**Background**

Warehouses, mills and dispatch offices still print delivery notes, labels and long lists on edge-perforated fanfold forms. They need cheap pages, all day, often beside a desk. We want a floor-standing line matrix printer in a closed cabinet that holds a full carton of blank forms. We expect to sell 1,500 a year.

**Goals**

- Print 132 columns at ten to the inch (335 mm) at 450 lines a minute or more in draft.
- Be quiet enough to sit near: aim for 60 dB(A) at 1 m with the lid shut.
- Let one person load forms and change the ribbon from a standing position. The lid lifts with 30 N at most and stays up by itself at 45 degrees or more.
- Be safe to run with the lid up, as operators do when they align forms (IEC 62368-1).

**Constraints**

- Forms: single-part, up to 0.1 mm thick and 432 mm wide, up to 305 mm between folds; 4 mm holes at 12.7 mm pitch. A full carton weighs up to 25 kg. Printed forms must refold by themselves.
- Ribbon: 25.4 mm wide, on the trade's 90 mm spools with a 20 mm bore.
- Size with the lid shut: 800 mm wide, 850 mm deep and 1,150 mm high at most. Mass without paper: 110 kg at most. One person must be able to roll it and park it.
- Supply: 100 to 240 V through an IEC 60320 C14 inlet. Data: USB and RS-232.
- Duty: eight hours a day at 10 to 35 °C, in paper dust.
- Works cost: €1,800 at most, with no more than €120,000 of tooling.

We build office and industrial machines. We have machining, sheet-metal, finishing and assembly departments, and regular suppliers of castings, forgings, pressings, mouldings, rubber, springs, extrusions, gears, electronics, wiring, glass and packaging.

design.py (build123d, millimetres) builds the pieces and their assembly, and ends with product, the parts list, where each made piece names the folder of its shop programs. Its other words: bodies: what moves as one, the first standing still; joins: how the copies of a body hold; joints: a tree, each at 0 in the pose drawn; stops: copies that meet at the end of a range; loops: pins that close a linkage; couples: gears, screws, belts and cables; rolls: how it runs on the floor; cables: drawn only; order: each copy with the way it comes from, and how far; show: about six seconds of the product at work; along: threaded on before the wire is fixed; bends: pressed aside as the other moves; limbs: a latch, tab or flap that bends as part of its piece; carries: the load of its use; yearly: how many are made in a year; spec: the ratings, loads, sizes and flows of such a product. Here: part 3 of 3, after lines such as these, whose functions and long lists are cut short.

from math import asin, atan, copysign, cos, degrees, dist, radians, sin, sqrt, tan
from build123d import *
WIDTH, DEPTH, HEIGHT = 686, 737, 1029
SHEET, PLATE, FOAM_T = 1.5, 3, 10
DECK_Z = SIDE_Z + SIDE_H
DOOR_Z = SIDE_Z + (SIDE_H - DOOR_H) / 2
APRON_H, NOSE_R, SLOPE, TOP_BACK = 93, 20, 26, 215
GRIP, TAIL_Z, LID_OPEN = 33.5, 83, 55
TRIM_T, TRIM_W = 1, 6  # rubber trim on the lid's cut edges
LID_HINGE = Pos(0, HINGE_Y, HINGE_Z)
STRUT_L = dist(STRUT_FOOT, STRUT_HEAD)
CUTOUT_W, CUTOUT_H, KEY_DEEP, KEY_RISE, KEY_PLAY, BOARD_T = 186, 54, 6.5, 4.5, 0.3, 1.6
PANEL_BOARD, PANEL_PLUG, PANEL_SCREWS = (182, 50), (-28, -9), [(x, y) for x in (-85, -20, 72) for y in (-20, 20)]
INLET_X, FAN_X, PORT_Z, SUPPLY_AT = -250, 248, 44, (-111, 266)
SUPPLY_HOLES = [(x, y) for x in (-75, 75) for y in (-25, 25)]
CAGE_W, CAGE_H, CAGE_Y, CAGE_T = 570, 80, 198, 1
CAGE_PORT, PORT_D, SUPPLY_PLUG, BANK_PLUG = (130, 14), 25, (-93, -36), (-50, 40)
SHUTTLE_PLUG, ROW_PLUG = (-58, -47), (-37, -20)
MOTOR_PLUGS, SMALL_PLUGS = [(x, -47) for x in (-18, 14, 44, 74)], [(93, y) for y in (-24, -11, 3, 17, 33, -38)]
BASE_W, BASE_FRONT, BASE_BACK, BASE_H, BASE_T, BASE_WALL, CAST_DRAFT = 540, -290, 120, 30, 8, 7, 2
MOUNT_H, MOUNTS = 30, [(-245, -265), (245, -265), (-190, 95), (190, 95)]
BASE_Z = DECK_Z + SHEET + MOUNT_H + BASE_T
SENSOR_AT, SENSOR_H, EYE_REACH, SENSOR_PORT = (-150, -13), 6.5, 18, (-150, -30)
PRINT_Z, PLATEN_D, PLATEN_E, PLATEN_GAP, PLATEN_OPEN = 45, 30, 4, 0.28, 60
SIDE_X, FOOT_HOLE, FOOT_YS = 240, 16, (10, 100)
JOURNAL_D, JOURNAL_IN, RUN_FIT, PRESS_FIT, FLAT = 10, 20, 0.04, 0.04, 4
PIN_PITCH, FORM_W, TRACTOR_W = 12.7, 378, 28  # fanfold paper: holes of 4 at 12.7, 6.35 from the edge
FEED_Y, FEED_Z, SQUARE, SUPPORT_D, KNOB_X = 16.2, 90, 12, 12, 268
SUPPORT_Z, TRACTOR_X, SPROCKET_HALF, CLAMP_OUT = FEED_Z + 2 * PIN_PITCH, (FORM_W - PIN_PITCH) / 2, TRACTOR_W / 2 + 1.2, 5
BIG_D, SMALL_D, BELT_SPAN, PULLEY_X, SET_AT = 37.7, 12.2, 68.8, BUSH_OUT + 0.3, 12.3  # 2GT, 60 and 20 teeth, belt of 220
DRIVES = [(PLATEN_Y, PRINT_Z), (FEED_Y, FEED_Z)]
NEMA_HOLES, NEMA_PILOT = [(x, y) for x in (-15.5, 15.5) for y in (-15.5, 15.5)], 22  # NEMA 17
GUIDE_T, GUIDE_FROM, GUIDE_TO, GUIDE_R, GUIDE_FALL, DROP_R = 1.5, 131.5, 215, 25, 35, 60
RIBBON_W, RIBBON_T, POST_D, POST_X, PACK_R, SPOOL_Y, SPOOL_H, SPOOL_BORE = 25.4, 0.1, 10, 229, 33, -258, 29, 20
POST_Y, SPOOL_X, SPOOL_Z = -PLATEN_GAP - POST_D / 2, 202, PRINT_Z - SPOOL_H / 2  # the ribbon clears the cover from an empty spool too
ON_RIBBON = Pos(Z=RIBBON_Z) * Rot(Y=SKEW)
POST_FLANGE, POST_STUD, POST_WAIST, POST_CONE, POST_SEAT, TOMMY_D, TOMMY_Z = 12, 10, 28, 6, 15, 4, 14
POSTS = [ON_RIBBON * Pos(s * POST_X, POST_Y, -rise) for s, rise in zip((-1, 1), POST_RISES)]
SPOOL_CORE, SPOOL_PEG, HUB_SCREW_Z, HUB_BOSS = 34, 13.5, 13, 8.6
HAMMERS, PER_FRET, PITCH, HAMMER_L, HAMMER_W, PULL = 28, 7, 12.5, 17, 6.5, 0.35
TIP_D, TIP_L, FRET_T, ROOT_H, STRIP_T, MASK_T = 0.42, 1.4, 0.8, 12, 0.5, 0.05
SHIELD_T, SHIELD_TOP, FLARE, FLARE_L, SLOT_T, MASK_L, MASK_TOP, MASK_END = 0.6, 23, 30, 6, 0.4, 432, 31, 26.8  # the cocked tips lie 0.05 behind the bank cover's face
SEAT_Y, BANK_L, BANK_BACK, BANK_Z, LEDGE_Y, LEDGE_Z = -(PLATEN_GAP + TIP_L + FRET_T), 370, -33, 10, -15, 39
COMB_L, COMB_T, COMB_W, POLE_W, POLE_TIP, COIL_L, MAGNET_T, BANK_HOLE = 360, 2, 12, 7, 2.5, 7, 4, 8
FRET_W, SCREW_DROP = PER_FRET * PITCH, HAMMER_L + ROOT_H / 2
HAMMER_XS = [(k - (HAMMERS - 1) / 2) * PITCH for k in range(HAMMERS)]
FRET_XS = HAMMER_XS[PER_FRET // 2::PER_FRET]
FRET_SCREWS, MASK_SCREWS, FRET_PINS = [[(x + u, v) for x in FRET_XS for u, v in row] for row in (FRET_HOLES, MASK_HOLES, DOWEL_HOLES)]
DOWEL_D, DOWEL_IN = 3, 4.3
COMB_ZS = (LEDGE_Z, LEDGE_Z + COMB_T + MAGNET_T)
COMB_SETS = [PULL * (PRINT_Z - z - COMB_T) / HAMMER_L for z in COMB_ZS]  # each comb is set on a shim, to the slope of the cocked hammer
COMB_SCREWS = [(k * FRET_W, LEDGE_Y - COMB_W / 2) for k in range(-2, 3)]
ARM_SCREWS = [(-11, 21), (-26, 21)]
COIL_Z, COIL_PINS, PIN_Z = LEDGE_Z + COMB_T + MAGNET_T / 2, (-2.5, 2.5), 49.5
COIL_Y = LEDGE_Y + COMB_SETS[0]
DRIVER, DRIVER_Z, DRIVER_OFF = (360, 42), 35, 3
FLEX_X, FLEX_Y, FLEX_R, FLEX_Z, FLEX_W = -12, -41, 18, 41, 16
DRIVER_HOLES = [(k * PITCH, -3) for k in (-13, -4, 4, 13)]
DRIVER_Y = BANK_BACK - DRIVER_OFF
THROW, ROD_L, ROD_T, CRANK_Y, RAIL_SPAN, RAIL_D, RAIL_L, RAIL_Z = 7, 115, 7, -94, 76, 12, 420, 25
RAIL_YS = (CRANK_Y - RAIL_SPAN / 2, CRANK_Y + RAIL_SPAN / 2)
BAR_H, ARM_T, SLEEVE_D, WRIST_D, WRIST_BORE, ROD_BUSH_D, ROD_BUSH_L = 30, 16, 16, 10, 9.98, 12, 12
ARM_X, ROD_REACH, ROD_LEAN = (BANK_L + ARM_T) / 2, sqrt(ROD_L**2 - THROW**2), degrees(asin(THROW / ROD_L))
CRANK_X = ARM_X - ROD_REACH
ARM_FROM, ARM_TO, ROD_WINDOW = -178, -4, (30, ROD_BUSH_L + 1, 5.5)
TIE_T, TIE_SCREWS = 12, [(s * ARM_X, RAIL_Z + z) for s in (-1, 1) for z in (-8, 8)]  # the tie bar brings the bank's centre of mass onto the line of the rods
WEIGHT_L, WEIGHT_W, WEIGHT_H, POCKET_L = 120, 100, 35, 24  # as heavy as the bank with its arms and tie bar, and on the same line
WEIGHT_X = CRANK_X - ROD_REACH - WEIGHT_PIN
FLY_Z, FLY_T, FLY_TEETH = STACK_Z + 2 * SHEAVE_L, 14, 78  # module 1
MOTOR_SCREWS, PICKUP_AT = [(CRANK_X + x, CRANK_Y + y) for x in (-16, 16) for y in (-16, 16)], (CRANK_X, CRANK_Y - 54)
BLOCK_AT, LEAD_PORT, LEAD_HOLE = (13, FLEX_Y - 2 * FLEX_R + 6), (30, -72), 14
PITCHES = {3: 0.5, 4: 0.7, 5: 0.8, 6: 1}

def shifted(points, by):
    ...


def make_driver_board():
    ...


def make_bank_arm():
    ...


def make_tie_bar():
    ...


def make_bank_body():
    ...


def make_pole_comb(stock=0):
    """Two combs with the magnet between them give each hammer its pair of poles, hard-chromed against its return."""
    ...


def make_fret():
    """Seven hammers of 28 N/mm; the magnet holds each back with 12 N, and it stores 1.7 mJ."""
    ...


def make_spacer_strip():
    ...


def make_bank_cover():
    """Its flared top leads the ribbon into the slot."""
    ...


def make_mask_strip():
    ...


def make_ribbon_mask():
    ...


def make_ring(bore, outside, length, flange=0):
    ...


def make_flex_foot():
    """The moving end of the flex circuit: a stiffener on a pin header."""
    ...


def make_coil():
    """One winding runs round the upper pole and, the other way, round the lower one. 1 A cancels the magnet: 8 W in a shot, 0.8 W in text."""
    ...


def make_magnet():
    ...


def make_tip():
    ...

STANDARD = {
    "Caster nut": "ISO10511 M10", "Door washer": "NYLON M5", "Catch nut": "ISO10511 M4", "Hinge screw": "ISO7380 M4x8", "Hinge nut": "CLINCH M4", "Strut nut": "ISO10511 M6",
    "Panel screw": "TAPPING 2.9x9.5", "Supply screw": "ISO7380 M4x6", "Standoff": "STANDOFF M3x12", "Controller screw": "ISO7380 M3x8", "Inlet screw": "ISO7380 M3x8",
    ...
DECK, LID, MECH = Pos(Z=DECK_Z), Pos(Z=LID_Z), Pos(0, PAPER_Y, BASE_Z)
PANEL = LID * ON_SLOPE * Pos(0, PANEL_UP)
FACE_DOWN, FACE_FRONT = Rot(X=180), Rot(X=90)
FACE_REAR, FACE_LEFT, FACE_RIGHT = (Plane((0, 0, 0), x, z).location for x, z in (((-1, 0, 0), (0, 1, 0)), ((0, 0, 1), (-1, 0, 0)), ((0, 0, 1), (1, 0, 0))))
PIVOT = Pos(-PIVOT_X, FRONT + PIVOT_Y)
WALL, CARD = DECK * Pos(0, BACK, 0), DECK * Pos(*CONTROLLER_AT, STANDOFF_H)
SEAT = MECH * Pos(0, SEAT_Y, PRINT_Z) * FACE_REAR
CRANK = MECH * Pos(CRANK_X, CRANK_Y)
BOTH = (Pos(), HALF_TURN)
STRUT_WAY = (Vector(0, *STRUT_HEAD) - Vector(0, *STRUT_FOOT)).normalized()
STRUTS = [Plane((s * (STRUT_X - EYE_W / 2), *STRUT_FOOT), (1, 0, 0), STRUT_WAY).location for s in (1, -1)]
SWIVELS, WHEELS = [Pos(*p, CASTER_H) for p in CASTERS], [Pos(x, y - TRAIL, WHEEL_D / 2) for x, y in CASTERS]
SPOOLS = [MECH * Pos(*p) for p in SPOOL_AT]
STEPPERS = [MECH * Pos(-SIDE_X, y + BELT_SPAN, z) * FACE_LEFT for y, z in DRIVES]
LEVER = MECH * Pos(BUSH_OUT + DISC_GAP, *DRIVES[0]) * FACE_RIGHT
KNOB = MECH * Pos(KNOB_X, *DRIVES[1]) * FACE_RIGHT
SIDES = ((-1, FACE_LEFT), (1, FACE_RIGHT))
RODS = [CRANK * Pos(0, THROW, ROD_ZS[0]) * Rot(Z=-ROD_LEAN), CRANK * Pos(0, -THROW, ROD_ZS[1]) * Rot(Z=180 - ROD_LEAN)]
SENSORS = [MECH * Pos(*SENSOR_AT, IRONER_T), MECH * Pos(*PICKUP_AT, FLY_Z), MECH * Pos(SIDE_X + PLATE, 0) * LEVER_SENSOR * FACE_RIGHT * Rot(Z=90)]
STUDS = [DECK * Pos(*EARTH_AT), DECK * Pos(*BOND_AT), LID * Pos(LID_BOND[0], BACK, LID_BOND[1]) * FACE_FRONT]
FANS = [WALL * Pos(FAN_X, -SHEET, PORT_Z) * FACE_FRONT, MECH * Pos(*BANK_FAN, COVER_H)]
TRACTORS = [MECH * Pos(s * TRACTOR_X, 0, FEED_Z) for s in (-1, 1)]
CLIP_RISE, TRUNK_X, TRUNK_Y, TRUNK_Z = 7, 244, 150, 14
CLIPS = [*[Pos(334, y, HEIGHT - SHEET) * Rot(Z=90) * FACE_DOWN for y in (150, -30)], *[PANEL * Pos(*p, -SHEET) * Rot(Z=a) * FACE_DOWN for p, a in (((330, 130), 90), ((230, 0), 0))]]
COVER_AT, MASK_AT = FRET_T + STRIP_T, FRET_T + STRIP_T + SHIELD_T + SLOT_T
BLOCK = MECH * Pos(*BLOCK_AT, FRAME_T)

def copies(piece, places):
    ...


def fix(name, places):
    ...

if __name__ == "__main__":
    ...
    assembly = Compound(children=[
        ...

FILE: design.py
        *copies(make_bank_arm(), [MECH * Pos(s * ARM_X, 0) for s in (-1, 1)]),  # Bank arm
        *copies(make_ring(RAIL_D + RUN_FIT, SLEEVE_D, ARM_T), [MECH * Pos(x, y, RAIL_Z) * FACE_RIGHT for x in (-ARM_X - ARM_T / 2, ARM_X - ARM_T / 2, WEIGHT_X - WEIGHT_L / 2, WEIGHT_X + WEIGHT_L / 2 - ARM_T) for y in RAIL_YS]),  # Sleeve bush
        *fix("Arm screw", [MECH * Pos(s * (ARM_X + ARM_T / 2), *p) * face for s, face in SIDES for p in ARM_SCREWS]),  # Arm screw

        MECH * Pos(0, ARM_FROM) * make_tie_bar(),  # Tie bar-1
        *fix("Tie screw", [MECH * Pos(x, ARM_FROM - TIE_T, z) * FACE_FRONT for x, z in TIE_SCREWS]),  # Tie screw

        MECH * make_bank_body(),  # Bank body-1
        *copies(make_pole_comb(), [MECH * Pos(0, y, z) for y, z in zip(COMB_SETS, COMB_ZS)]),  # Pole comb
        *copies(make_magnet(), [MECH * Pos(x, LEDGE_Y - COMB_W / 2, LEDGE_Z + COMB_T) for x in FRET_XS]),  # Magnet
        *fix("Comb screw", [MECH * Pos(*p, LEDGE_Z + 2 * COMB_T + MAGNET_T) for p in COMB_SCREWS]),  # Comb screw
        *copies(make_coil(), [MECH * Pos(x, COIL_Y, COIL_Z) for x in HAMMER_XS]),  # Coil
        *copies(make_fret(), [SEAT * Pos(x, 0) for x in FRET_XS]),  # Fret
        *copies(make_tip(), [SEAT * Pos(x, 0, FRET_T) for x in HAMMER_XS]),  # Tip
        *fix("Fret pin", [SEAT * Pos(*p, -DOWEL_IN) for p in FRET_PINS]),  # Fret pin
        SEAT * Pos(Z=FRET_T) * make_spacer_strip(),  # Spacer strip-1
        SEAT * Pos(Z=COVER_AT) * make_bank_cover(),  # Bank cover-1
        SEAT * Pos(Z=MASK_AT) * make_ribbon_mask(),  # Ribbon mask-1
        *fix("Fret screw", [SEAT * Pos(*p, COVER_AT + SHIELD_T) for p in FRET_SCREWS]),  # Fret screw
        *copies(make_mask_strip(), [SEAT * Pos(Z=z) for z in (MASK_AT - SLOT_T, MASK_AT + MASK_T)]),  # Mask strip
        *fix("Mask screw", [SEAT * Pos(*p, MASK_AT + MASK_T + SLOT_T) for p in MASK_SCREWS]),  # Mask screw
        MECH * Pos(0, DRIVER_Y, DRIVER_Z) * FACE_FRONT * make_driver_board(),  # Driver board-1
        MECH * Pos(0, DRIVER_Y - BOARD_T, DRIVER_Z) * FACE_FRONT * make_flex_foot(),  # Flex foot-1
        *copies(make_ring(3.2, 6, DRIVER_OFF), [MECH * Pos(x, BANK_BACK, DRIVER_Z + z) * FACE_FRONT for x, z in DRIVER_HOLES]),  # Board spacer
        *fix("Driver screw", [MECH * Pos(x, DRIVER_Y - BOARD_T, DRIVER_Z + z) * FACE_FRONT for x, z in DRIVER_HOLES]),  # Driver screw
    ])

UP, DOWN, LEFT, RIGHT, FORE, AFT = [0, 0, 1], [0, 0, -1], [-1, 0, 0], [1, 0, 0], [0, -1, 0], [0, 1, 0]
OUT = [0, -sin(radians(SLOPE)), cos(radians(SLOPE))]
IN = [-v for v in OUT]


def c(name, first=1, last=None):
    """The copies of a piece from first to last."""
    return [f"{name}-{k}" for k in range(first, (last or first) + 1)]


def put(names, way=None, travel=30, **more):
    return {"put": names, **({"from": way, "travel": travel} if way else {}), **more}


def group(name, steps, way, travel):
    return [{"group": name, "steps": steps}, put(["@" + name], way, travel)]


def within(steps):
    return [n for s in steps for n in (within(s["steps"]) if "steps" in s else s["put"]) if n[0] != "@"]


def joined(names, others, how):
    return [[n, others[k * len(others) // len(names)], how] for k, n in enumerate(names)]


def made(material, finish, *names, **more):
    return {n: {"folder": n.lower().replace(" ", "_"), "material": material, "finish": finish, **more} for n in names}


def bought(what, material, finish, *names, **more):
    return {n: {"bought": what, "material": material, "finish": finish, **more} for n in names}


def threads(d, pitch, span, points=((0, 0),), male=True):
    return [{"male": male, "d": d, "pitch": pitch, "from": [*p, span[0]], "to": [*p, span[1]]} for p in points]


def joint(name, kind, on, place, axis, **more):
    return {"name": name, "type": kind, "on": on, "moves": name, "at": place.position, "axis": axis, **more}


def set_screw(at, d=4):
    return [{"male": False, "d": d, "pitch": PITCHES[d], "from": [at[0], 0, at[2]], "to": [at[1], 0, at[2]]}]


def on(place, *points, body="frame"):
    return [(body, (place * Pos(*p)).position) for p in points]


def cable(d, route, colour="black"):
    at = [p for _, p in route]
    ways = [((p - last).normalized() + (then - p).normalized()).normalized() for last, p, then in zip([2 * at[0] - at[1]] + at, at, at[1:] + [2 * at[-1] - at[-2]])]
    return {"d": d, "finish": colour + " plastic", "through": [[body, p, way] for (body, p), way in zip(route, ways)]}


def lead(k, plug, side, route, d=3.5):
    """Lead k of the harness: from its plug, through the grommet and round one side of the falling paper."""
    u, v = 6 * cos(radians(40 * k)), 6 * sin(radians(40 * k))
    x, z = CAGE_PORT[0] + u, SHEET + CAGE_PORT[1] + v
    trunk = [(x + 18 * side, 183 + u, z), (x + 45 * side, 182 + u, z), (side * 198, 182 + u, z), (side * 228, 179 + u, z),
             *[(side * (TRUNK_X + u), TRUNK_Y + y, TRUNK_Z + v) for y in (9, 0, -9)]]
    return cable(d, on(CARD, (*plug, 6), (*plug, 28)) + on(DECK, (x, CAGE_Y + 26, z + 22), (x, CAGE_Y + 8, z), (x, CAGE_Y - 4, z), *trunk) + route)


def rod_steps(k, way):
    return [put(c("Rod", k)), put(c("Rod bush", k), UP), put(c("Inner ring", k) + c("Outer ring", k), UP), put(c("Eccentric", k), way)]


CHARCOAL, CASTER, TRACTOR = "#34373c paint", "swivel caster 50 x 22, 80 kg, stem M10 x 20, the front pair braked", "pin-belt paper tractor, pitch 12.7, with shaft clamp"
FEED_MOTOR, RIBBON_MOTOR = "stepper motor NEMA 17 x 40, 12 V 8 W, 0.45 Nm", "stepper motor NEMA 17 x 25, 12 V 4 W, 0.17 Nm, shaft 35 long"
SHUTTLE_MOTOR, GAS_SPRING = "flat brushless motor 48 V 75 W with driver, 1500 rpm, keyed shaft to order", "gas spring 8/18, 400 long, 100 N rising to 135 N, with eyes"
FORKS = c("Braked caster", 1, 2) + c("Caster", 1, 2)
TRACTOR_OUT, TRACTOR_IN = SIDE_X - TRACTOR_X - TRACTOR_W / 2 - CLAMP_OUT, 2 * (TRACTOR_X - SPROCKET_HALF)
FRETS, HAMMER_SWING = len(FRET_XS), [degrees(atan(s / HAMMER_L)) for s in (-PULL, PLATEN_GAP)]

lid_steps = [
    put(c("Lid skin")), put(c("Hinge nut", 5, 8), FORE, 10), put(c("Earth stud", 3), AFT, 20), put(c("Lid end", 1), LEFT), put(c("Lid end", 2), RIGHT), put(c("Strut bracket", 1, 2) + c("Lid guide"), DOWN),
    put(c("Lid trim", 1, 2), path=[[0, 30, -30]]), put(c("Grip trim"), AFT),
    put(c("Earth washer", 3), FORE, 15), put(c("Earth nut", 3), FORE, 15), put(c("Cable clip", 1, 4), DOWN), put(c("Lid foam"), path=[[0, 0, -2], [0, 100, -100]]), put(c("Window"), IN), put(c("Badge"), FORE), put(c("Bezel"), OUT), put(c("Fascia"), OUT), put(c("Key", 1, 5) + c("Cursor pad"), IN),
    *group("panel board", [put(c("Panel board")), put(c("Display"), OUT)], IN, 30), put(c("Panel back"), IN), put(c("Panel screw", 1, 6), IN)]
bank_steps = [
    put(c("Bank body")), put(c("Fret pin", 1, 2 * FRETS), AFT, 10), put(c("Pole comb", 1), UP), put(c("Magnet", 1, FRETS), UP), put(c("Pole comb", 2), UP), put(c("Comb screw", 1, 5), UP),
    put(c("Coil", 1, HAMMERS), AFT, 45),
    *[step for k in range(FRETS) for step in group(f"fret {k + 1}", [put(c("Fret", k + 1)), put(c("Tip", k * PER_FRET + 1, (k + 1) * PER_FRET), AFT, 5)], AFT, 30)],
    put(c("Spacer strip"), AFT, 10), put(c("Bank cover"), AFT, 10), put(c("Fret screw", 1, 3 * FRETS), AFT),
    *[put([n], AFT, 10) for n in ("Mask strip-1", "Ribbon mask-1", "Mask strip-2")], put(c("Mask screw", 1, 2 * FRETS), AFT),
    put(c("Board spacer", 1, 4), FORE), put(c("Driver board"), FORE), put(c("Driver screw", 1, 4), FORE), put(c("Flex foot"), FORE)]
arm_steps = [[put(c("Bank arm", k)), put(c("Sleeve bush", 2 * k - 1, 2 * k), RIGHT)] for k in (1, 2)]
weight_steps = [put(c("Counterweight")), put(c("Sleeve bush", 5, 6), LEFT), put(c("Sleeve bush", 7, 8), RIGHT)]
platen_steps = [put(c("Platen")), put(c("Journal", 1), LEFT), put(c("Journal", 2), RIGHT)]
shuttle_steps = [
    put(c("Shuttle frame")), put(c("Gap screw", 1, 2), FORE, 12), put(c("Shuttle motor") + c("Shuttle motor shaft"), DOWN, 70), put(c("Motor screw", 1, 4), UP), *group("bank rod", rod_steps(1, DOWN), UP, 50),
    *group("weight", [*weight_steps, *group("weight rod", rod_steps(2, UP), RIGHT, 30), put(c("Wrist pin", 2), UP, 40), put(c("Guide shaft", 1, 2), RIGHT, 400)], UP, 50),
    put(c("Flywheel"), UP), put(c("Crank washer"), UP), put(c("Crank nut"), UP), put(c("Pickup") + c("Flex block"), UP), put(c("Sensor screw", 2) + c("Block screw"), UP),
    *group("left arm", arm_steps[0], LEFT, 40), *group("right arm", arm_steps[1], RIGHT, 40), put(c("Wrist pin", 1), UP, 40), put(c("Shaft clamp", 1, 2), UP), put(c("Saddle screw", 1, 4), UP),
    *group("bank", bank_steps, UP, 50), put(c("Arm screw", 1, 2), LEFT), put(c("Arm screw", 3, 4), RIGHT), put(c("Tie bar"), FORE), put(c("Tie screw", 1, 4), FORE)]
mechanism_steps = [
    put(c("Base")), put(c("Mount", 1, 4), DOWN), put(c("Mount nut", 1, 4), UP), *[put(c("Ribbon motor", k) + c("Ribbon motor shaft", k), DOWN, 50) for k in (1, 2)],
    put(c("Ribbon motor screw", 1, 8), UP), put(c("Ironer") + c("Inlet guide"), UP), put(c("Ironer screw", 1, 3) + c("Chute screw", 1, 3), UP), put(c("Paper sensor"), UP), put(c("Sensor screw", 1), UP),
    put(c("Ribbon post") + c("Tall ribbon post"), tuple(ON_RIBBON.z_axis.direction)), put(c("Gap pin", 1, 2), UP), *group("shuttle", shuttle_steps, UP, 90), put(c("Frame screw", 1, 3), UP),
    *group("left plate", [put(c("Left plate")), put(c("Guard post", 1, 2), RIGHT), put(c("Flanged bush", 1, 2), LEFT), *[put(c("Stepper", k) + c("Stepper shaft", k), RIGHT) for k in (1, 2)], put(c("Stepper screw", 1, 8), LEFT)], UP, 30),
    put(c("Foot screw", 1, 2), UP), *group("platen", platen_steps, RIGHT, 540), put(c("Drive shaft"), RIGHT), put(c("Support shaft"), RIGHT), put(c("Support screw", 1), LEFT),
    put(c("Left tractor") + c("Sprocket", 1), RIGHT, 500), put(c("Right tractor") + c("Sprocket", 2), RIGHT, 130),
    *group("right plate", [put(c("Right plate")), put(c("Flanged bush", 3, 4), RIGHT), put(c("Platen sensor"), RIGHT), put(c("Sensor screw", 3), RIGHT)], RIGHT, 60), put(c("Foot screw", 3, 4), UP), put(c("Support screw", 2), RIGHT),
    put(c("Disc spring"), RIGHT), put(c("Lever"), RIGHT, 50), put(c("Lever washer"), RIGHT), put(c("Lever screw"), RIGHT), put(c("Knob"), RIGHT),
    put(c("Large pulley", 1) + c("Small pulley", 1), LEFT), put(c("Set screw", 1) + c("Set screw", 3), UP, 10), put(c("Large pulley", 2) + c("Small pulley", 2), LEFT),
    put(c("Set screw", 2) + c("Set screw", 4, 5), UP, 10), put(c("Belt", 1, 2), in_place="wound"),  # the closed belts are looped on with the motors slid inward
    put(c("Belt guard"), LEFT), put(c("Guard screw", 1, 2), LEFT),
    *group("guide", [put(c("Paper guide")), put(c("Guide nut", 1, 2), RIGHT), put(c("Guide nut", 3, 4), LEFT)], UP, 70), put(c("Guide screw", 1, 2), LEFT), put(c("Guide screw", 3, 4), RIGHT),
    # the frame is pushed back until its two set screws meet their pins; they set the platen gap at each end before the cover goes on
    {"group": "cover", "steps": [put(c("Shuttle cover")), put(c("Fan", 2), UP), put(c("Fan screw", 5, 8), DOWN), put(c("Fan guard"), UP), put(c("Fan screw", 9, 12), UP)]},
    put(["@cover"], path=[[0, 0, 15], [0, -10, 0], [0, 0, 60]]), put(c("Cover screw", 1, 2), UP),
    put(c("Ribbon hub", 1, 2), UP), put(c("Hub screw", 1, 2), RIGHT, 10), put(c("Spool", 1, 2), UP, 45), put(c("Ribbon"), in_place="threaded")]

TERMINALS, UNDER_BASE = DECK * Pos(SUPPLY_AT[0] - 105, SUPPLY_AT[1], SHEET + 20), DECK_Z + 5 - BASE_Z
INLET, (STUD, BOND, LID_STUD) = WALL * Pos(INLET_X, -40, PORT_Z), [p * Pos(Z=SHEET + 4.2) for p in STUDS]
# Each lead holds all the cores of its plug; ring terminals lie under the earth nuts
harness = [
    *[cable(2.5, on(INLET, (x, 0, 0), (x, -14, 0)) + on(TERMINALS, (-2, y, 16), (0, y, 0)), colour) for x, y, colour in ((14, 36, "brown"), (6, 26, "blue"))],
    cable(2.5, on(INLET, (-10, 0, 0), (-10, -20, -4)) + on(STUD, (0, 14, 2), (0, 3, -3)), "green"), cable(2.5, on(STUD, (3, 0, 0), (14, 4, 6)) + on(TERMINALS, (-8, 16, 12), (0, 16, 0)), "green"),
    cable(2.5, on(BOND, (0, -3, -3), (2, -20, 6)) + on(MECH, (-285, 130, 4), (-266, 110, 9), (-SIDE_X - FOOT_HOLE, FOOT_YS[1] + 4, PLATE)), "green"),
    cable(2.5, on(BOND, (-3, 0, -3), (-18, 12, 8)) + on(DECK, (-328, 220, 22), (-328, 300, 50)) + on(LID, (-326, 312, 98), (-300, 312, 106), body="lid") + on(LID_STUD, (-16, 2, 8), (-3, 0, -3), body="lid"), "green"),
    *[cable(3, on(TERMINALS, (0, -20 + 2 * y, 0), (2, -20 + 2 * y, 24), (30, -20 + 2 * y, 30), (200, y - 20, 30), (222, y - 20, 22)) + on(CARD * Pos(*SUPPLY_PLUG), (-9, y, 10), (-3, y, 5)), colour)
      for y, colour in ((2.5, "red"), (-2.5, "black"))],
    cable(2.5, on(CARD * Pos(*SMALL_PLUGS[0]), (0, 0, 6), (0, 0, 20)) + on(FANS[0], (-25, -18, 45), (-27, -18, 25))),

    lead(1.5, SMALL_PLUGS[1], -1, on(MECH, (-280, 125, -10), (-282, 0, 4), (-258, -120, 4), (-240, -203, 4), (-215, -227, 4), (-150, -229, 4), (-60, -229, 4), (-25, -224, 12), (-18, -213, 40), (-18, -202, 68), (-18, -160, 68))
         + on(FANS[1], (-18, -45, 6), (-18, -30, 6)), 2.5),
    *[lead(k, MOTOR_PLUGS[k], -1, on(MECH * Pos(-220, y + BELT_SPAN + 21, z), (-12, 30, -15), (0, 0, 0))) for k, (y, z) in enumerate(DRIVES)],

    *[lead(k, MOTOR_PLUGS[k], s, on(MECH, (s * 244, 125, UNDER_BASE), (s * 240, 0, UNDER_BASE), (s * SPOOL_X, SPOOL_Y + 55, -24), (s * SPOOL_X, SPOOL_Y + 21, -24))) for k, s in ((2, -1), (3, 1))],
    lead(4, SHUTTLE_PLUG, 1, on(MECH, (250, 125, UNDER_BASE), (246, 0, UNDER_BASE)) + on(CRANK, (70, 0, -22), (31, 0, -22))),
    lead(5, SMALL_PLUGS[3], -1, on(MECH, (-250, 125, UNDER_BASE), (-246, 0, UNDER_BASE)) + on(MECH * Pos(*SENSOR_PORT), (-40, 0, -26), (0, 0, -12), (0, 1, 0)) + on(SENSORS[0], (0, -6, 3)), 2.5),
    lead(2.5, SMALL_PLUGS[5], 1, on(MECH, (250, 132, 10), (247, 100, 70)) + on(SENSORS[2], (0, -24, 3), (0, -6, 3)), 2.5),
    # three leads come up through base and frame: to the pickup, and to the block of the flex circuit
    *[lead(k, plug, 1, on(MECH, (254 + u, 125, UNDER_BASE), (252 + u, 0, UNDER_BASE), (150, -45 + u, -24), (50, -48 + u, -24)) + on(MECH * Pos(*LEAD_PORT) * Pos(u, v), (0, 4, -20), (0, 0, -8), (0, 0, 8)) + end, d)
      for k, plug, u, v, d, end in ((6, SMALL_PLUGS[2], 2, -4, 2.5, on(MECH, (34, -88, 11), (40, -125, 11), (58, -150, 16)) + on(SENSORS[1], (-18, -3, 0), (-6, -3, 3))),
                                    (7, BANK_PLUG, -3, 0, 6, on(BLOCK, (8, 0, 15), (-6, 0, 16))), (8, ROW_PLUG, 3, 2, 3.5, on(BLOCK, (14, 2, 19), (-6, 2, 22))))],
    *[cable(2, on(MECH * Pos(FLEX_X, FLEX_Y - 1, z), (9, 0, 0), (19, 0, 0), body="bank")
            + on(MECH * Pos(20, FLEX_Y - FLEX_R, z), *[(FLEX_R * sin(radians(a)), FLEX_R * cos(radians(a)), 0) for a in (30, 90, 150)], (-13, 1 - FLEX_R, 0)), "orange")
      for z in range(FLEX_Z - FLEX_W // 2 + 1, FLEX_Z + FLEX_W // 2, 2)],
    lead(4.5, SMALL_PLUGS[4], 1, on(DECK, (262, 122, 16), (295, 130, 18), (328, 190, 22), (328, 300, 50)) + on(LID, (328, 318, 100), (330, 295, 135), (334, 215, 215), body="lid")
         + [p for clip in CLIPS for p in on(clip, *[(u, 0, CLIP_RISE) for u in (25, 0, -25)], body="lid")]
         + on(PANEL, (140, 0, -14), (90, -5, -29), (0, -9, -33), (*PANEL_PLUG, -26), (*PANEL_PLUG, -12), body="lid"))]

product = {
    "name": "Cabinet line matrix printer",
    "yearly": 1500,
    "pieces": {
        **made("steel DC01", CHARCOAL, "Floor", "Side panel", "Partition", "Deck", "Gusset", "Door", "Hinge plate", "Lid skin", "Lid end", "Strut bracket", "Exit guide", "Lid guide"),
        **made("steel DC01", "black paint", "Inlet guide", "Belt guard"),
        **made("galvanised steel DX51D", "zinc steel", "Card cage"),
        **made("steel DC01", "#5a5e62 paint", "Paper guide"),
        **made("steel DC01", "zinc steel", "Left plate", "Right plate"),
        **made("steel DC01", "chrome", "Pole comb"),
        **made("cold-heading steel C10C", "blackened steel", "Hinge pin"),
        **made("foam", "dark grey foam", "Panel foam", "Lid foam"),
        **made("rubber EPDM", "black rubber", "Lid seal"),
        **made("acrylic", "clear", "Window"),
        **made("aluminium 5052-H32", "aluminium", "Badge"),
        **made("ABS V0", "black plastic", "Bezel", "Panel back", "Shuttle cover"),
        **made("PC", "#c4c8cc plastic", "Fascia"),
        **made("silicone", "#35508f plastic", "Key"),
        **made("silicone", "#1c1f28 plastic", "Cursor pad"),
        **made("FR4", "green plastic", "Panel board", "Controller board", "Driver board"),
        **made("aluminium A356", "aluminium", "Shuttle frame"),
        **made("aluminium A356", "aluminium", "Base", threads=[{"male": False, "d": 6, "pitch": 1, "from": p.position, "to": (p * Pos(Z=-BASE_T)).position} for p in POSTS]),
        **made("aluminium A380", "aluminium", "Rod"),
        **made("aluminium 6061-T6", "aluminium", "Bank body", "Bank arm"),
        **made("hardened shaft steel", "steel", "Platen", "Guide shaft", "Support shaft"),
        **made("steel C45", "steel", "Journal", "Drive shaft", "Eccentric", "Shaft clamp"),
        **made("mild steel S235", "zinc steel", "Counterweight", "Tie bar"),
        **made("free-cutting steel 11SMnPb30", "zinc steel", "Flywheel"),
        **made("stainless steel 303", "stainless steel", "Ribbon post", "Tall ribbon post", threads=threads(6, 1, (-2, -POST_STUD))),
        **made("PA6-GF30", "#35508f plastic", "Lever"),
        **made("acetal (POM)", "black plastic", "Ribbon hub", threads=set_screw((2, HUB_BOSS, HUB_SCREW_Z), 3)),
        **made("spring steel", "blackened steel", "Fret", flexible=True),
        **made("stainless spring steel 301", "stainless steel", "Ironer", "Ribbon mask", flexible=True),
        **made("stainless steel 304", "stainless steel", "Spacer strip", "Mask strip", "Bank cover"),
        **{name: {"bought": size} for name, size in STANDARD.items()},
        **{name: {"bought": "BEARING 6805"} for name in ("Inner ring", "Outer ring")},
        **bought(CASTER, "steel", "zinc steel", "Caster stem", threads=threads(10, 1.5, (0, 20))),
        **bought(CASTER, "steel", "blackened steel", "Braked caster", "Caster", grams=120),
        **bought("large washer ISO 7093 10.5 x 30 x 2.5", "steel", "zinc steel", "Caster washer"),
        **bought("large washer ISO 7093 5.3 x 15 x 1.2", "steel", "zinc steel", "Lever washer"),
        **bought("serrated washer DIN 6798 A 4.3", "steel", "zinc steel", "Earth washer"),
        **bought("self-adhesive cable clip 9.5", "PA6", "black plastic", "Cable clip"),
        **bought("self-adhesive cable clip 19", "PA6", "black plastic", "Harness clip"),
        **bought("wire finger guard 60", "steel", "chrome", "Fan guard"),
        **bought(CASTER, "PA6", "black plastic", "Wheel"),
        **bought("magnetic catch 16 mm, 25 N, stud M4", "steel", "zinc steel", "Catch", threads=threads(4, 0.7, (0, -8))),
        **bought("butt hinge 50 x 44", "steel", "blackened steel", "Fixed leaf", "Lid leaf"),
        **bought(GAS_SPRING, "steel", "chrome", "Strut rod"),
        **bought(GAS_SPRING, "steel", "black paint", "Strut tube"),
        **bought("shoulder screw ISO 7379 8 x 10, M6", "steel", "blackened steel", "Strut screw", threads=threads(6, 1, (0, -11))),
        **bought("hardened dowel pin ISO 8734 10 m6 x 30", "hardened steel", "steel", "Wrist pin"),
        **bought("bead chain 4.5 x 450 with eyelet", "stainless steel", "stainless steel", "Fold chain", grams=20),
        **bought("LCD module 16 x 2, I2C, backlit, 5 V 0.2 W", "glass", "#8b989c plastic", "Display", grams=20),
        **bought("power supply 100-240 V AC to 48 V DC 600 W, enclosed, with overload cut-out", "aluminium", "aluminium", "Power supply", grams=1000, threads=threads(4, 0.7, (0, 6), SUPPLY_HOLES, False)),
        **bought("mains inlet IEC 60320 C14 250 V 10 A with switch, fuse T8A and filter", "PA6 V0", "black plastic", "Mains inlet", grams=90),
        **bought("fan 60 x 25, 12 V 3 W", "PBT-GF30", "black plastic", "Fan", grams=60),
        **bought("split grommet 25 x 18", "rubber", "black rubber", "Grommet"),
        **bought("push-on edge trim for 1.5 sheet, cut to length", "rubber", "black rubber", "Lid trim", "Grip trim"),
        **bought("rubber mount 25 x 30, studs M6", "rubber", "black rubber", "Mount", grams=40, threads=threads(6, 1, (0, -18)) + threads(6, 1, (MOUNT_H, MOUNT_H + 18))),
        **bought(FEED_MOTOR, "steel", "black paint", "Stepper", grams=260, threads=threads(3, 0.5, (0, -4.8), NEMA_HOLES, False)),
        **bought(FEED_MOTOR, "steel", "steel", "Stepper shaft"),
        **bought(RIBBON_MOTOR, "steel", "black paint", "Ribbon motor", grams=150, threads=threads(3, 0.5, (0, -4.8), NEMA_HOLES, False)),
        **bought(RIBBON_MOTOR, "steel", "steel", "Ribbon motor shaft"),
        **bought(SHUTTLE_MOTOR, "steel", "black paint", "Shuttle motor", grams=450, threads=threads(4, 0.7, (0, -8), shifted(MOTOR_SCREWS, (-CRANK_X, -CRANK_Y)), False)),
        **bought(SHUTTLE_MOTOR, "steel", "steel", "Shuttle motor shaft", threads=threads(6, 1, (FLY_Z + FLY_T - 0.5, FLY_Z + FLY_T + 9.5))),
        **bought("timing pulley 2GT, 60 teeth, bore 10", "aluminium", "aluminium", "Large pulley", threads=set_screw((5, 11, SET_AT))),
        **bought("timing pulley 2GT, 20 teeth, bore 5", "aluminium", "aluminium", "Small pulley", threads=set_screw((2.5, 8, SET_AT))),
        **bought("timing belt 2GT 220 x 6", "rubber", "black rubber", "Belt"),
        **bought("disc spring DIN 2093 C 20 x 10.2 x 0.5, free height 1.15", "spring steel", "blackened steel", "Disc spring"),
        **bought("fluted knob 40, bore 10", "bakelite", "black plastic", "Knob", threads=set_screw((5, 11, 4.5))),
        **bought(TRACTOR, "acetal", "#3a4466 plastic", "Left tractor", "Right tractor", "Sprocket"),
        **bought("sintered bronze flanged bush 10 x 14 x 8, flange 18 x 2", "sintered bronze", "bronze", "Flanged bush"),
        **bought("sintered bronze bush 12 x 16 x 16", "sintered bronze", "bronze", "Sleeve bush"),
        **bought("wrapped bush with PTFE lining ISO 3547 10 x 12 x 12, runs dry, 60 MPa reversing", "bronze", "bronze", "Rod bush"),
        **bought("ribbon spool 90 mm", "PS", "black plastic", "Spool"),
        **bought("inked nylon ribbon 25.4 mm", "fabric", "black fabric", "Ribbon", flexible=True),
        **bought("reflective sensor 5 V 0.1 W, range 1 to 6 mm", "PC", "black plastic", "Paper sensor", "Platen sensor"),
        **bought("pin header and stiffener of the flex circuit, made to order", "PBT-GF30 V0", "black plastic", "Flex foot", grams=3),
        **bought("plug block of the flex circuit, made to order", "PBT-GF30 V0", "black plastic", "Flex block"),
        **bought("magnetic gear-tooth sensor 5 V 0.05 W", "PBT-GF30", "black plastic", "Pickup"),
        **bought("coil on a twin bobbin, wound to order: 2 x 200 turns of 0.17 wire, 8 ohm, 4 mH, class H, pulses of 1 A", "copper", "copper", "Coil", grams=3),
        **bought("ferrite bar magnet Y30, 80 x 12 x 4, magnetised through its thickness", "ferrite", "dark grey", "Magnet", grams=19),
        **bought("tungsten carbide print tip 0.42", "tungsten carbide", "steel", "Tip"),
        **bought("nylon spacer 3.2 x 6 x 3", "PA6", "white plastic", "Board spacer")},
    "bodies": {
        "frame": c("Floor"),
        "lid": within(lid_steps) + c("Lid leaf", 1, 2) + c("Hinge screw", 5, 8) + c("Strut screw", 3, 4) + c("Strut nut", 3, 4),
        **{f"door {k}": c("Door", k) + c("Panel foam", k) for k in (1, 2)},
        **{f"{name.lower()} {k}": c(name, k) for name, count in (("Wheel", 4), ("Strut rod", 2), ("Strut tube", 2), ("Sprocket", 2)) for k in range(1, count + 1)},
        **{f"swivel {k}": [fork] for k, fork in enumerate(FORKS, 1)},
        "tractor 1": c("Left tractor"), "tractor 2": c("Right tractor"),
        "crank": c("Shuttle motor shaft") + c("Eccentric", 1, 2) + c("Inner ring", 1, 2) + c("Flywheel") + c("Crank washer") + c("Crank nut"),
        **{f"rod {k}": c("Rod", k) + c("Outer ring", k) + c("Rod bush", k) for k in (1, 2)},
        "bank": within(bank_steps + arm_steps[0] + arm_steps[1]) + c("Arm screw", 1, 4) + c("Wrist pin", 1) + c("Tie bar") + c("Tie screw", 1, 4),
        "weight": within(weight_steps) + c("Wrist pin", 2),
        "platen": within(platen_steps) + c("Lever") + c("Lever washer") + c("Lever screw") + c("Large pulley", 1) + c("Set screw", 1),
        "feed": c("Drive shaft") + c("Knob") + c("Large pulley", 2) + c("Set screw", 2) + c("Set screw", 5),
        **{name: c("Stepper shaft", k) + c("Small pulley", k) + c("Set screw", k + 2) for k, name in ((1, "platen motor"), (2, "feed motor"))},
        **{f"spool {k}": c("Ribbon motor shaft", k) + c("Ribbon hub", k) + c("Hub screw", k) + c("Spool", k) for k in (1, 2)}},
    "joins": [
        # spot welds on the cabinet's laps, TIG seams on the gussets and, ground flush, on the lid's ends, resistance welds under the tips
        *joined(c("Side panel", 1, 2) + c("Partition"), c("Floor"), "weld"), *joined(c("Side panel", 1, 2) + c("Partition") + c("Gusset", 1, 2) + c("Exit guide"), c("Deck"), "weld"),
        *joined(c("Hinge plate", 1, 4), c("Side panel", 1, 2), "weld"), *joined(c("Lid end", 1, 2) + c("Strut bracket", 1, 2) + c("Lid guide"), c("Lid skin"), "weld"),
        *joined(c("Tip", 1, HAMMERS), c("Fret", 1, FRETS), "weld"),
        *joined(c("Panel foam", 1, 4), c("Door", 1, 2) + c("Side panel", 1, 2), "glue"), *joined(c("Window") + c("Badge") + c("Lid foam") + c("Cable clip", 1, 4), c("Lid skin"), "glue"),
        *joined(c("Harness clip", 1, 2) + c("Lid seal"), c("Deck"), "glue"), ["Fascia-1", "Bezel-1", "glue"],
        *joined(c("Lid trim", 1, 2), c("Lid end", 1, 2), "glue"), ["Grip trim-1", "Lid skin-1", "glue"],
        *joined(c("Magnet", 1, FRETS) + c("Coil", 1, HAMMERS), c("Pole comb"), "glue"), *joined(c("Coil", 1, HAMMERS) + c("Flex foot"), c("Driver board"), "solder"), ["Display-1", "Panel board-1", "solder"],
        # nuts, studs and standoffs are self-clinching; bushes and bearings are drawn at their nominal size and are sold oversize or to their class
        *joined(c("Hinge pin", 1, 4), c("Hinge plate", 1, 4), "press"), *joined(c("Hinge nut", 5, 8) + c("Earth stud", 3), c("Lid skin"), "press"), *joined(c("Guide nut", 1, 4), c("Paper guide"), "press"),
        *joined(c("Hinge nut", 1, 4) + c("Standoff", 1, 6) + c("Inlet nut", 1, 2) + c("Cage nut", 1, 3) + c("Earth stud", 1, 2) + c("Chain stud", 1, 4), c("Deck"), "press"),
        *joined(c("Guard post", 1, 2), c("Left plate"), "press"), *joined(c("Gap pin", 1, 2), c("Base"), "press"), *joined(c("Fret pin", 1, 2 * FRETS), c("Bank body"), "press"),
        *joined(c("Flanged bush", 1, 4), c("Left plate") + c("Right plate"), "press"), *joined(c("Journal", 1, 2), c("Platen"), "press"),
        *joined(c("Sleeve bush", 1, 8), c("Bank arm", 1, 2) + 2 * c("Counterweight"), "press"), *joined(c("Wrist pin", 1, 2), c("Bank arm", 2) + c("Counterweight"), "press"),
        *[[f"{a}-{k}", f"{b}-{k}", "press"] for a, b in (("Inner ring", "Eccentric"), ("Outer ring", "Rod"), ("Rod bush", "Rod")) for k in (1, 2)],
        *[[shaft, clamp, "clamp"] for shaft in c("Guide shaft", 1, 2) for clamp in c("Shaft clamp", 1, 2)], *joined(c("Spool", 1, 2), c("Ribbon hub", 1, 2), "snap")],
    "joints": [
        joint("lid", "hinge", "frame", LID_HINGE, LEFT, range=[0, LID_OPEN], holds_by=["Strut tube-1", "Strut rod-1"]),
        *[joint(f"strut rod {k}", "hinge", "frame", p, RIGHT) for k, p in enumerate(STRUTS, 1)],
        *[joint(f"strut tube {k}", "slide", f"strut rod {k}", p, STRUT_WAY) for k, p in enumerate(STRUTS, 1)],
        *[joint(f"door {k}", "hinge", "frame", t * PIVOT * Pos(Z=DOOR_Z), DOWN, range=[0, 204], holds_by=[f"Catch-{k}", f"Door-{k}"]) for k, t in enumerate(BOTH, 1)],
        *[joint(f"swivel {k}", "hinge", "frame", p, UP) for k, p in enumerate(SWIVELS, 1)],
        *[joint(f"wheel {k}", "hinge", f"swivel {k}", p, RIGHT) for k, p in enumerate(WHEELS, 1)],
        joint("crank", "hinge", "frame", CRANK, UP),
        *[joint(f"rod {k}", "hinge", "crank", p, UP) for k, p in enumerate(RODS, 1)],
        *[joint(name, "slide", "frame", MECH * Pos(0, RAIL_YS[1], RAIL_Z), RIGHT) for name in ("bank", "weight")],
        joint("platen", "hinge", "frame", LEVER, LEFT, range=[0, PLATEN_OPEN], holds_by=["Disc spring-1", "Lever-1"]),
        joint("feed", "hinge", "frame", KNOB, LEFT),
        *[joint(f"tractor {k}", "slide", "frame", p * Pos(0, FEED_Y, SUPPORT_Z - FEED_Z), way, range=[-TRACTOR_IN, TRACTOR_OUT], holds_by=[name, "Support shaft-1"])
          for k, p, way, name in zip((1, 2), TRACTORS, (LEFT, RIGHT), ("Left tractor-1", "Right tractor-1"))],
        *[joint(f"sprocket {k}", "slide", "feed", p * Pos(0, FEED_Y), RIGHT) for k, p in enumerate(TRACTORS, 1)],
        *[joint(name, "hinge", "frame", p, LEFT) for name, p in zip(("platen motor", "feed motor"), STEPPERS)],
        *[joint(f"spool {k}", "hinge", "frame", p, DOWN) for k, p in enumerate(SPOOLS, 1)]],
    "loops": [
        *[{"between": [f"tractor {k}", f"sprocket {k}"], "at": (p * Pos(0, FEED_Y)).position, "axis": RIGHT} for k, p in enumerate(TRACTORS, 1)],
        *[{"between": [f"strut tube {k}", "lid"], "at": (p * Pos(Z=STRUT_L)).position, "axis": RIGHT} for k, p in enumerate(STRUTS, 1)],
        *[{"between": [f"rod {k}", body], "at": (p * Pos(ROD_L, 0)).position, "axis": UP} for k, (p, body) in enumerate(zip(RODS, ("bank", "weight")), 1)]],
    "couples": [
        {"follows": "platen motor", "drive": "platen", "between": ["Small pulley-1", "Large pulley-1"], "belt": "Belt-1"},
        {"follows": "feed", "drive": "feed motor", "between": ["Large pulley-2", "Small pulley-2"], "belt": "Belt-2"},
        {"follows": "spool 1", "drive": "spool 2", "between": ["Spool-1", "Spool-2"], "belt": "Ribbon-1"}],
    "stops": [
        {"joint": "lid", "at": 0, "between": ["Lid skin-1", "Lid seal-1"]}, {"joint": "lid", "at": LID_OPEN, "between": ["Strut tube-1", "Strut rod-1"]},
        *[{"joint": f"door {k}", "at": 0, "between": [f"Door-{k}", f"Catch-{k}"]} for k in (1, 2)],
        *[{"joint": "platen", "at": at, "between": ["Lever-1", "Right plate-1"]} for at in (0, PLATEN_OPEN)]],
    "limbs": [{"name": f"hammers {k + 1}", "of": f"Fret-{k + 1}", "box": [[-FRET_W / 2, -HAMMER_L, -1], [FRET_W / 2, 3, 2]], "at": (SEAT * Pos(FRET_XS[k], -HAMMER_L, FRET_T / 2)).position, "axis": LEFT,
               "range": HAMMER_SWING, "with": c("Tip", k * PER_FRET + 1, (k + 1) * PER_FRET)} for k in range(FRETS)],
    "bends": [["Ironer-1", "Platen-1"]],

    "rolls": {"along": AFT, "wheels": [[f"wheel {k}", f"Wheel-{k}"] for k in range(1, 5)]},
    "cables": harness,
    "carries": [{"on": c("Floor"), "newtons": 300}],
    "spec": {"size": [WIDTH + 2 * TRIM_T, DEPTH, HEIGHT], "grams": 90000, "volts": 230, "watts": 600, "mates": [["Left plate-1", "NEMA 17"], ["Base-1", "NEMA 17"]],
             "loads": [{"joint": "platen", "newtons": 100}, {"on": "Paper guide-1", "newtons": 100, "way": AFT, "at": (MECH * Pos(60, 2, GUIDE_FROM + 3)).position}],
             "work": [{"drive": "crank", "by": "motor", "out": "bank", "travel": 2 * THROW, "newtons": 30, "rated": 480},  # friction only: the flywheel gives and takes back the inertia force, 530 N in each rod
                      {"drive": "feed motor", "by": "motor", "out": "feed", "travel": 120, "newtons": 300, "rated": 450}]},

    "order": [
        put(c("Floor")), put(c("Side panel", 1, 2) + c("Partition"), UP), put(c("Hinge plate", 1, 2), FORE, 60), put(c("Hinge plate", 3, 4), AFT, 60),
        *group("deck", [put(c("Deck")), put(c("Hinge nut", 1, 4) + c("Inlet nut", 1, 2), FORE, 10), put(c("Standoff", 1, 6) + c("Earth stud", 1, 2) + c("Cage nut", 1, 3), DOWN, 20),
                        put(c("Chain stud", 1, 4), UP, 20), put(c("Gusset", 1, 2) + c("Exit guide"), UP, 90)], UP, 30),
        put(c("Lid seal") + c("Harness clip", 1, 2), UP), *[put(c("Caster stem", k) + [fork] + c("Wheel", k), DOWN) for k, fork in enumerate(FORKS, 1)],
        *[put(c(name, k, k + 1), path=[[0, 0, 40], [0, y, 0]]) for name in ("Caster washer", "Caster nut") for k, y in ((1, -100), (3, 100))],
        put(c("Panel foam", 3), in_place="opened"), put(c("Panel foam", 4), in_place="opened"),  # the side linings are bent in behind the partition
        *[step for k, way, back in ((1, FORE, AFT), (2, AFT, FORE)) for step in (put(c("Catch", k), way), put(c("Catch nut", k), back, 10))],
        *group("mechanism", mechanism_steps, UP, 60), put(c("Mount nut", 5, 6), path=[[0, 0, -30], [0, -100, 0]]), put(c("Mount nut", 7, 8), DOWN), put(c("Fold chain", 1, 4), DOWN, 15), put(c("Chain nut", 1, 4), DOWN, 15),
        put(c("Mains inlet"), AFT, 50), put(c("Fan"), UP, 90), put(c("Inlet screw", 1, 2) + c("Fan screw", 1, 4), AFT),
        put(c("Earth washer", 1, 2), UP), put(c("Earth nut", 1, 2), UP), put(c("Earth nut", 4), UP),
        put(c("Power supply"), UP, 90), put(c("Supply screw", 1, 4), DOWN), put(c("Controller board"), path=[[0, -9, 0], [0, 0, 90]]), put(c("Controller screw", 1, 6), UP),
        *[put(c("Strut rod", k) + c("Strut tube", k), UP) for k in (1, 2)],
        *[step for k, way, back in ((1, LEFT, RIGHT), (2, RIGHT, LEFT)) for step in (put(c("Strut screw", k), way, 22), put(c("Strut nut", k), back, 12))],
        put(c("Grommet"), UP), put(c("Card cage"), UP, 90), put(c("Cage screw", 1, 3), UP),
        *group("lid", lid_steps, UP, 260), *[put(c("Fixed leaf", k) + c("Lid leaf", k), AFT) for k in (1, 2)], put(c("Hinge screw", 1, 8), AFT),
        *[put(c(name, k), path=[[s * off, 0, 0], [0, 0, -40], [-s * (35 + off), 0, 0], [0, 126, 0], [-s * 80, 0, 0], [0, 0, -300], [0, 300, 0]])
          for k, s in ((3, 1), (4, -1)) for name, off in (("Strut screw", -24), ("Strut nut", 12))],
        *[step for k, way, back in ((1, FORE, AFT), (2, AFT, FORE)) for step in (
            put(c("Door washer", k), way), *group(f"door {k}", [put(c("Door", k)), put(c("Panel foam", k), back)], way, 40),
            put(c("Hinge pin", 2 * k - 1), DOWN, 15), put(c("Hinge pin", 2 * k), path=[[0, 0, 11], [0, 40 * way[1], 0]]))]],
    "show": [
        {"light": True, "seconds": 0.2}, {"move": {"lid": LID_OPEN, "door 1": 100}, "seconds": 1.3}, {"move": {"platen": PLATEN_OPEN}, "seconds": 0.4}, {"move": {"platen": 0}, "seconds": 0.4},
        *[{"move": {"crank": 180 * n, "feed motor": 135 * n, "spool 2": 45 * n, **{f"hammers {k + 1}": HAMMER_SWING[(n + k) % 2] * (n < 8) for k in range(FRETS)}}, "seconds": 0.35, "steady": True}
          for n in range(1, 9)],
        {"move": {"lid": 0, "door 1": 0}, "seconds": 1.2}],
}
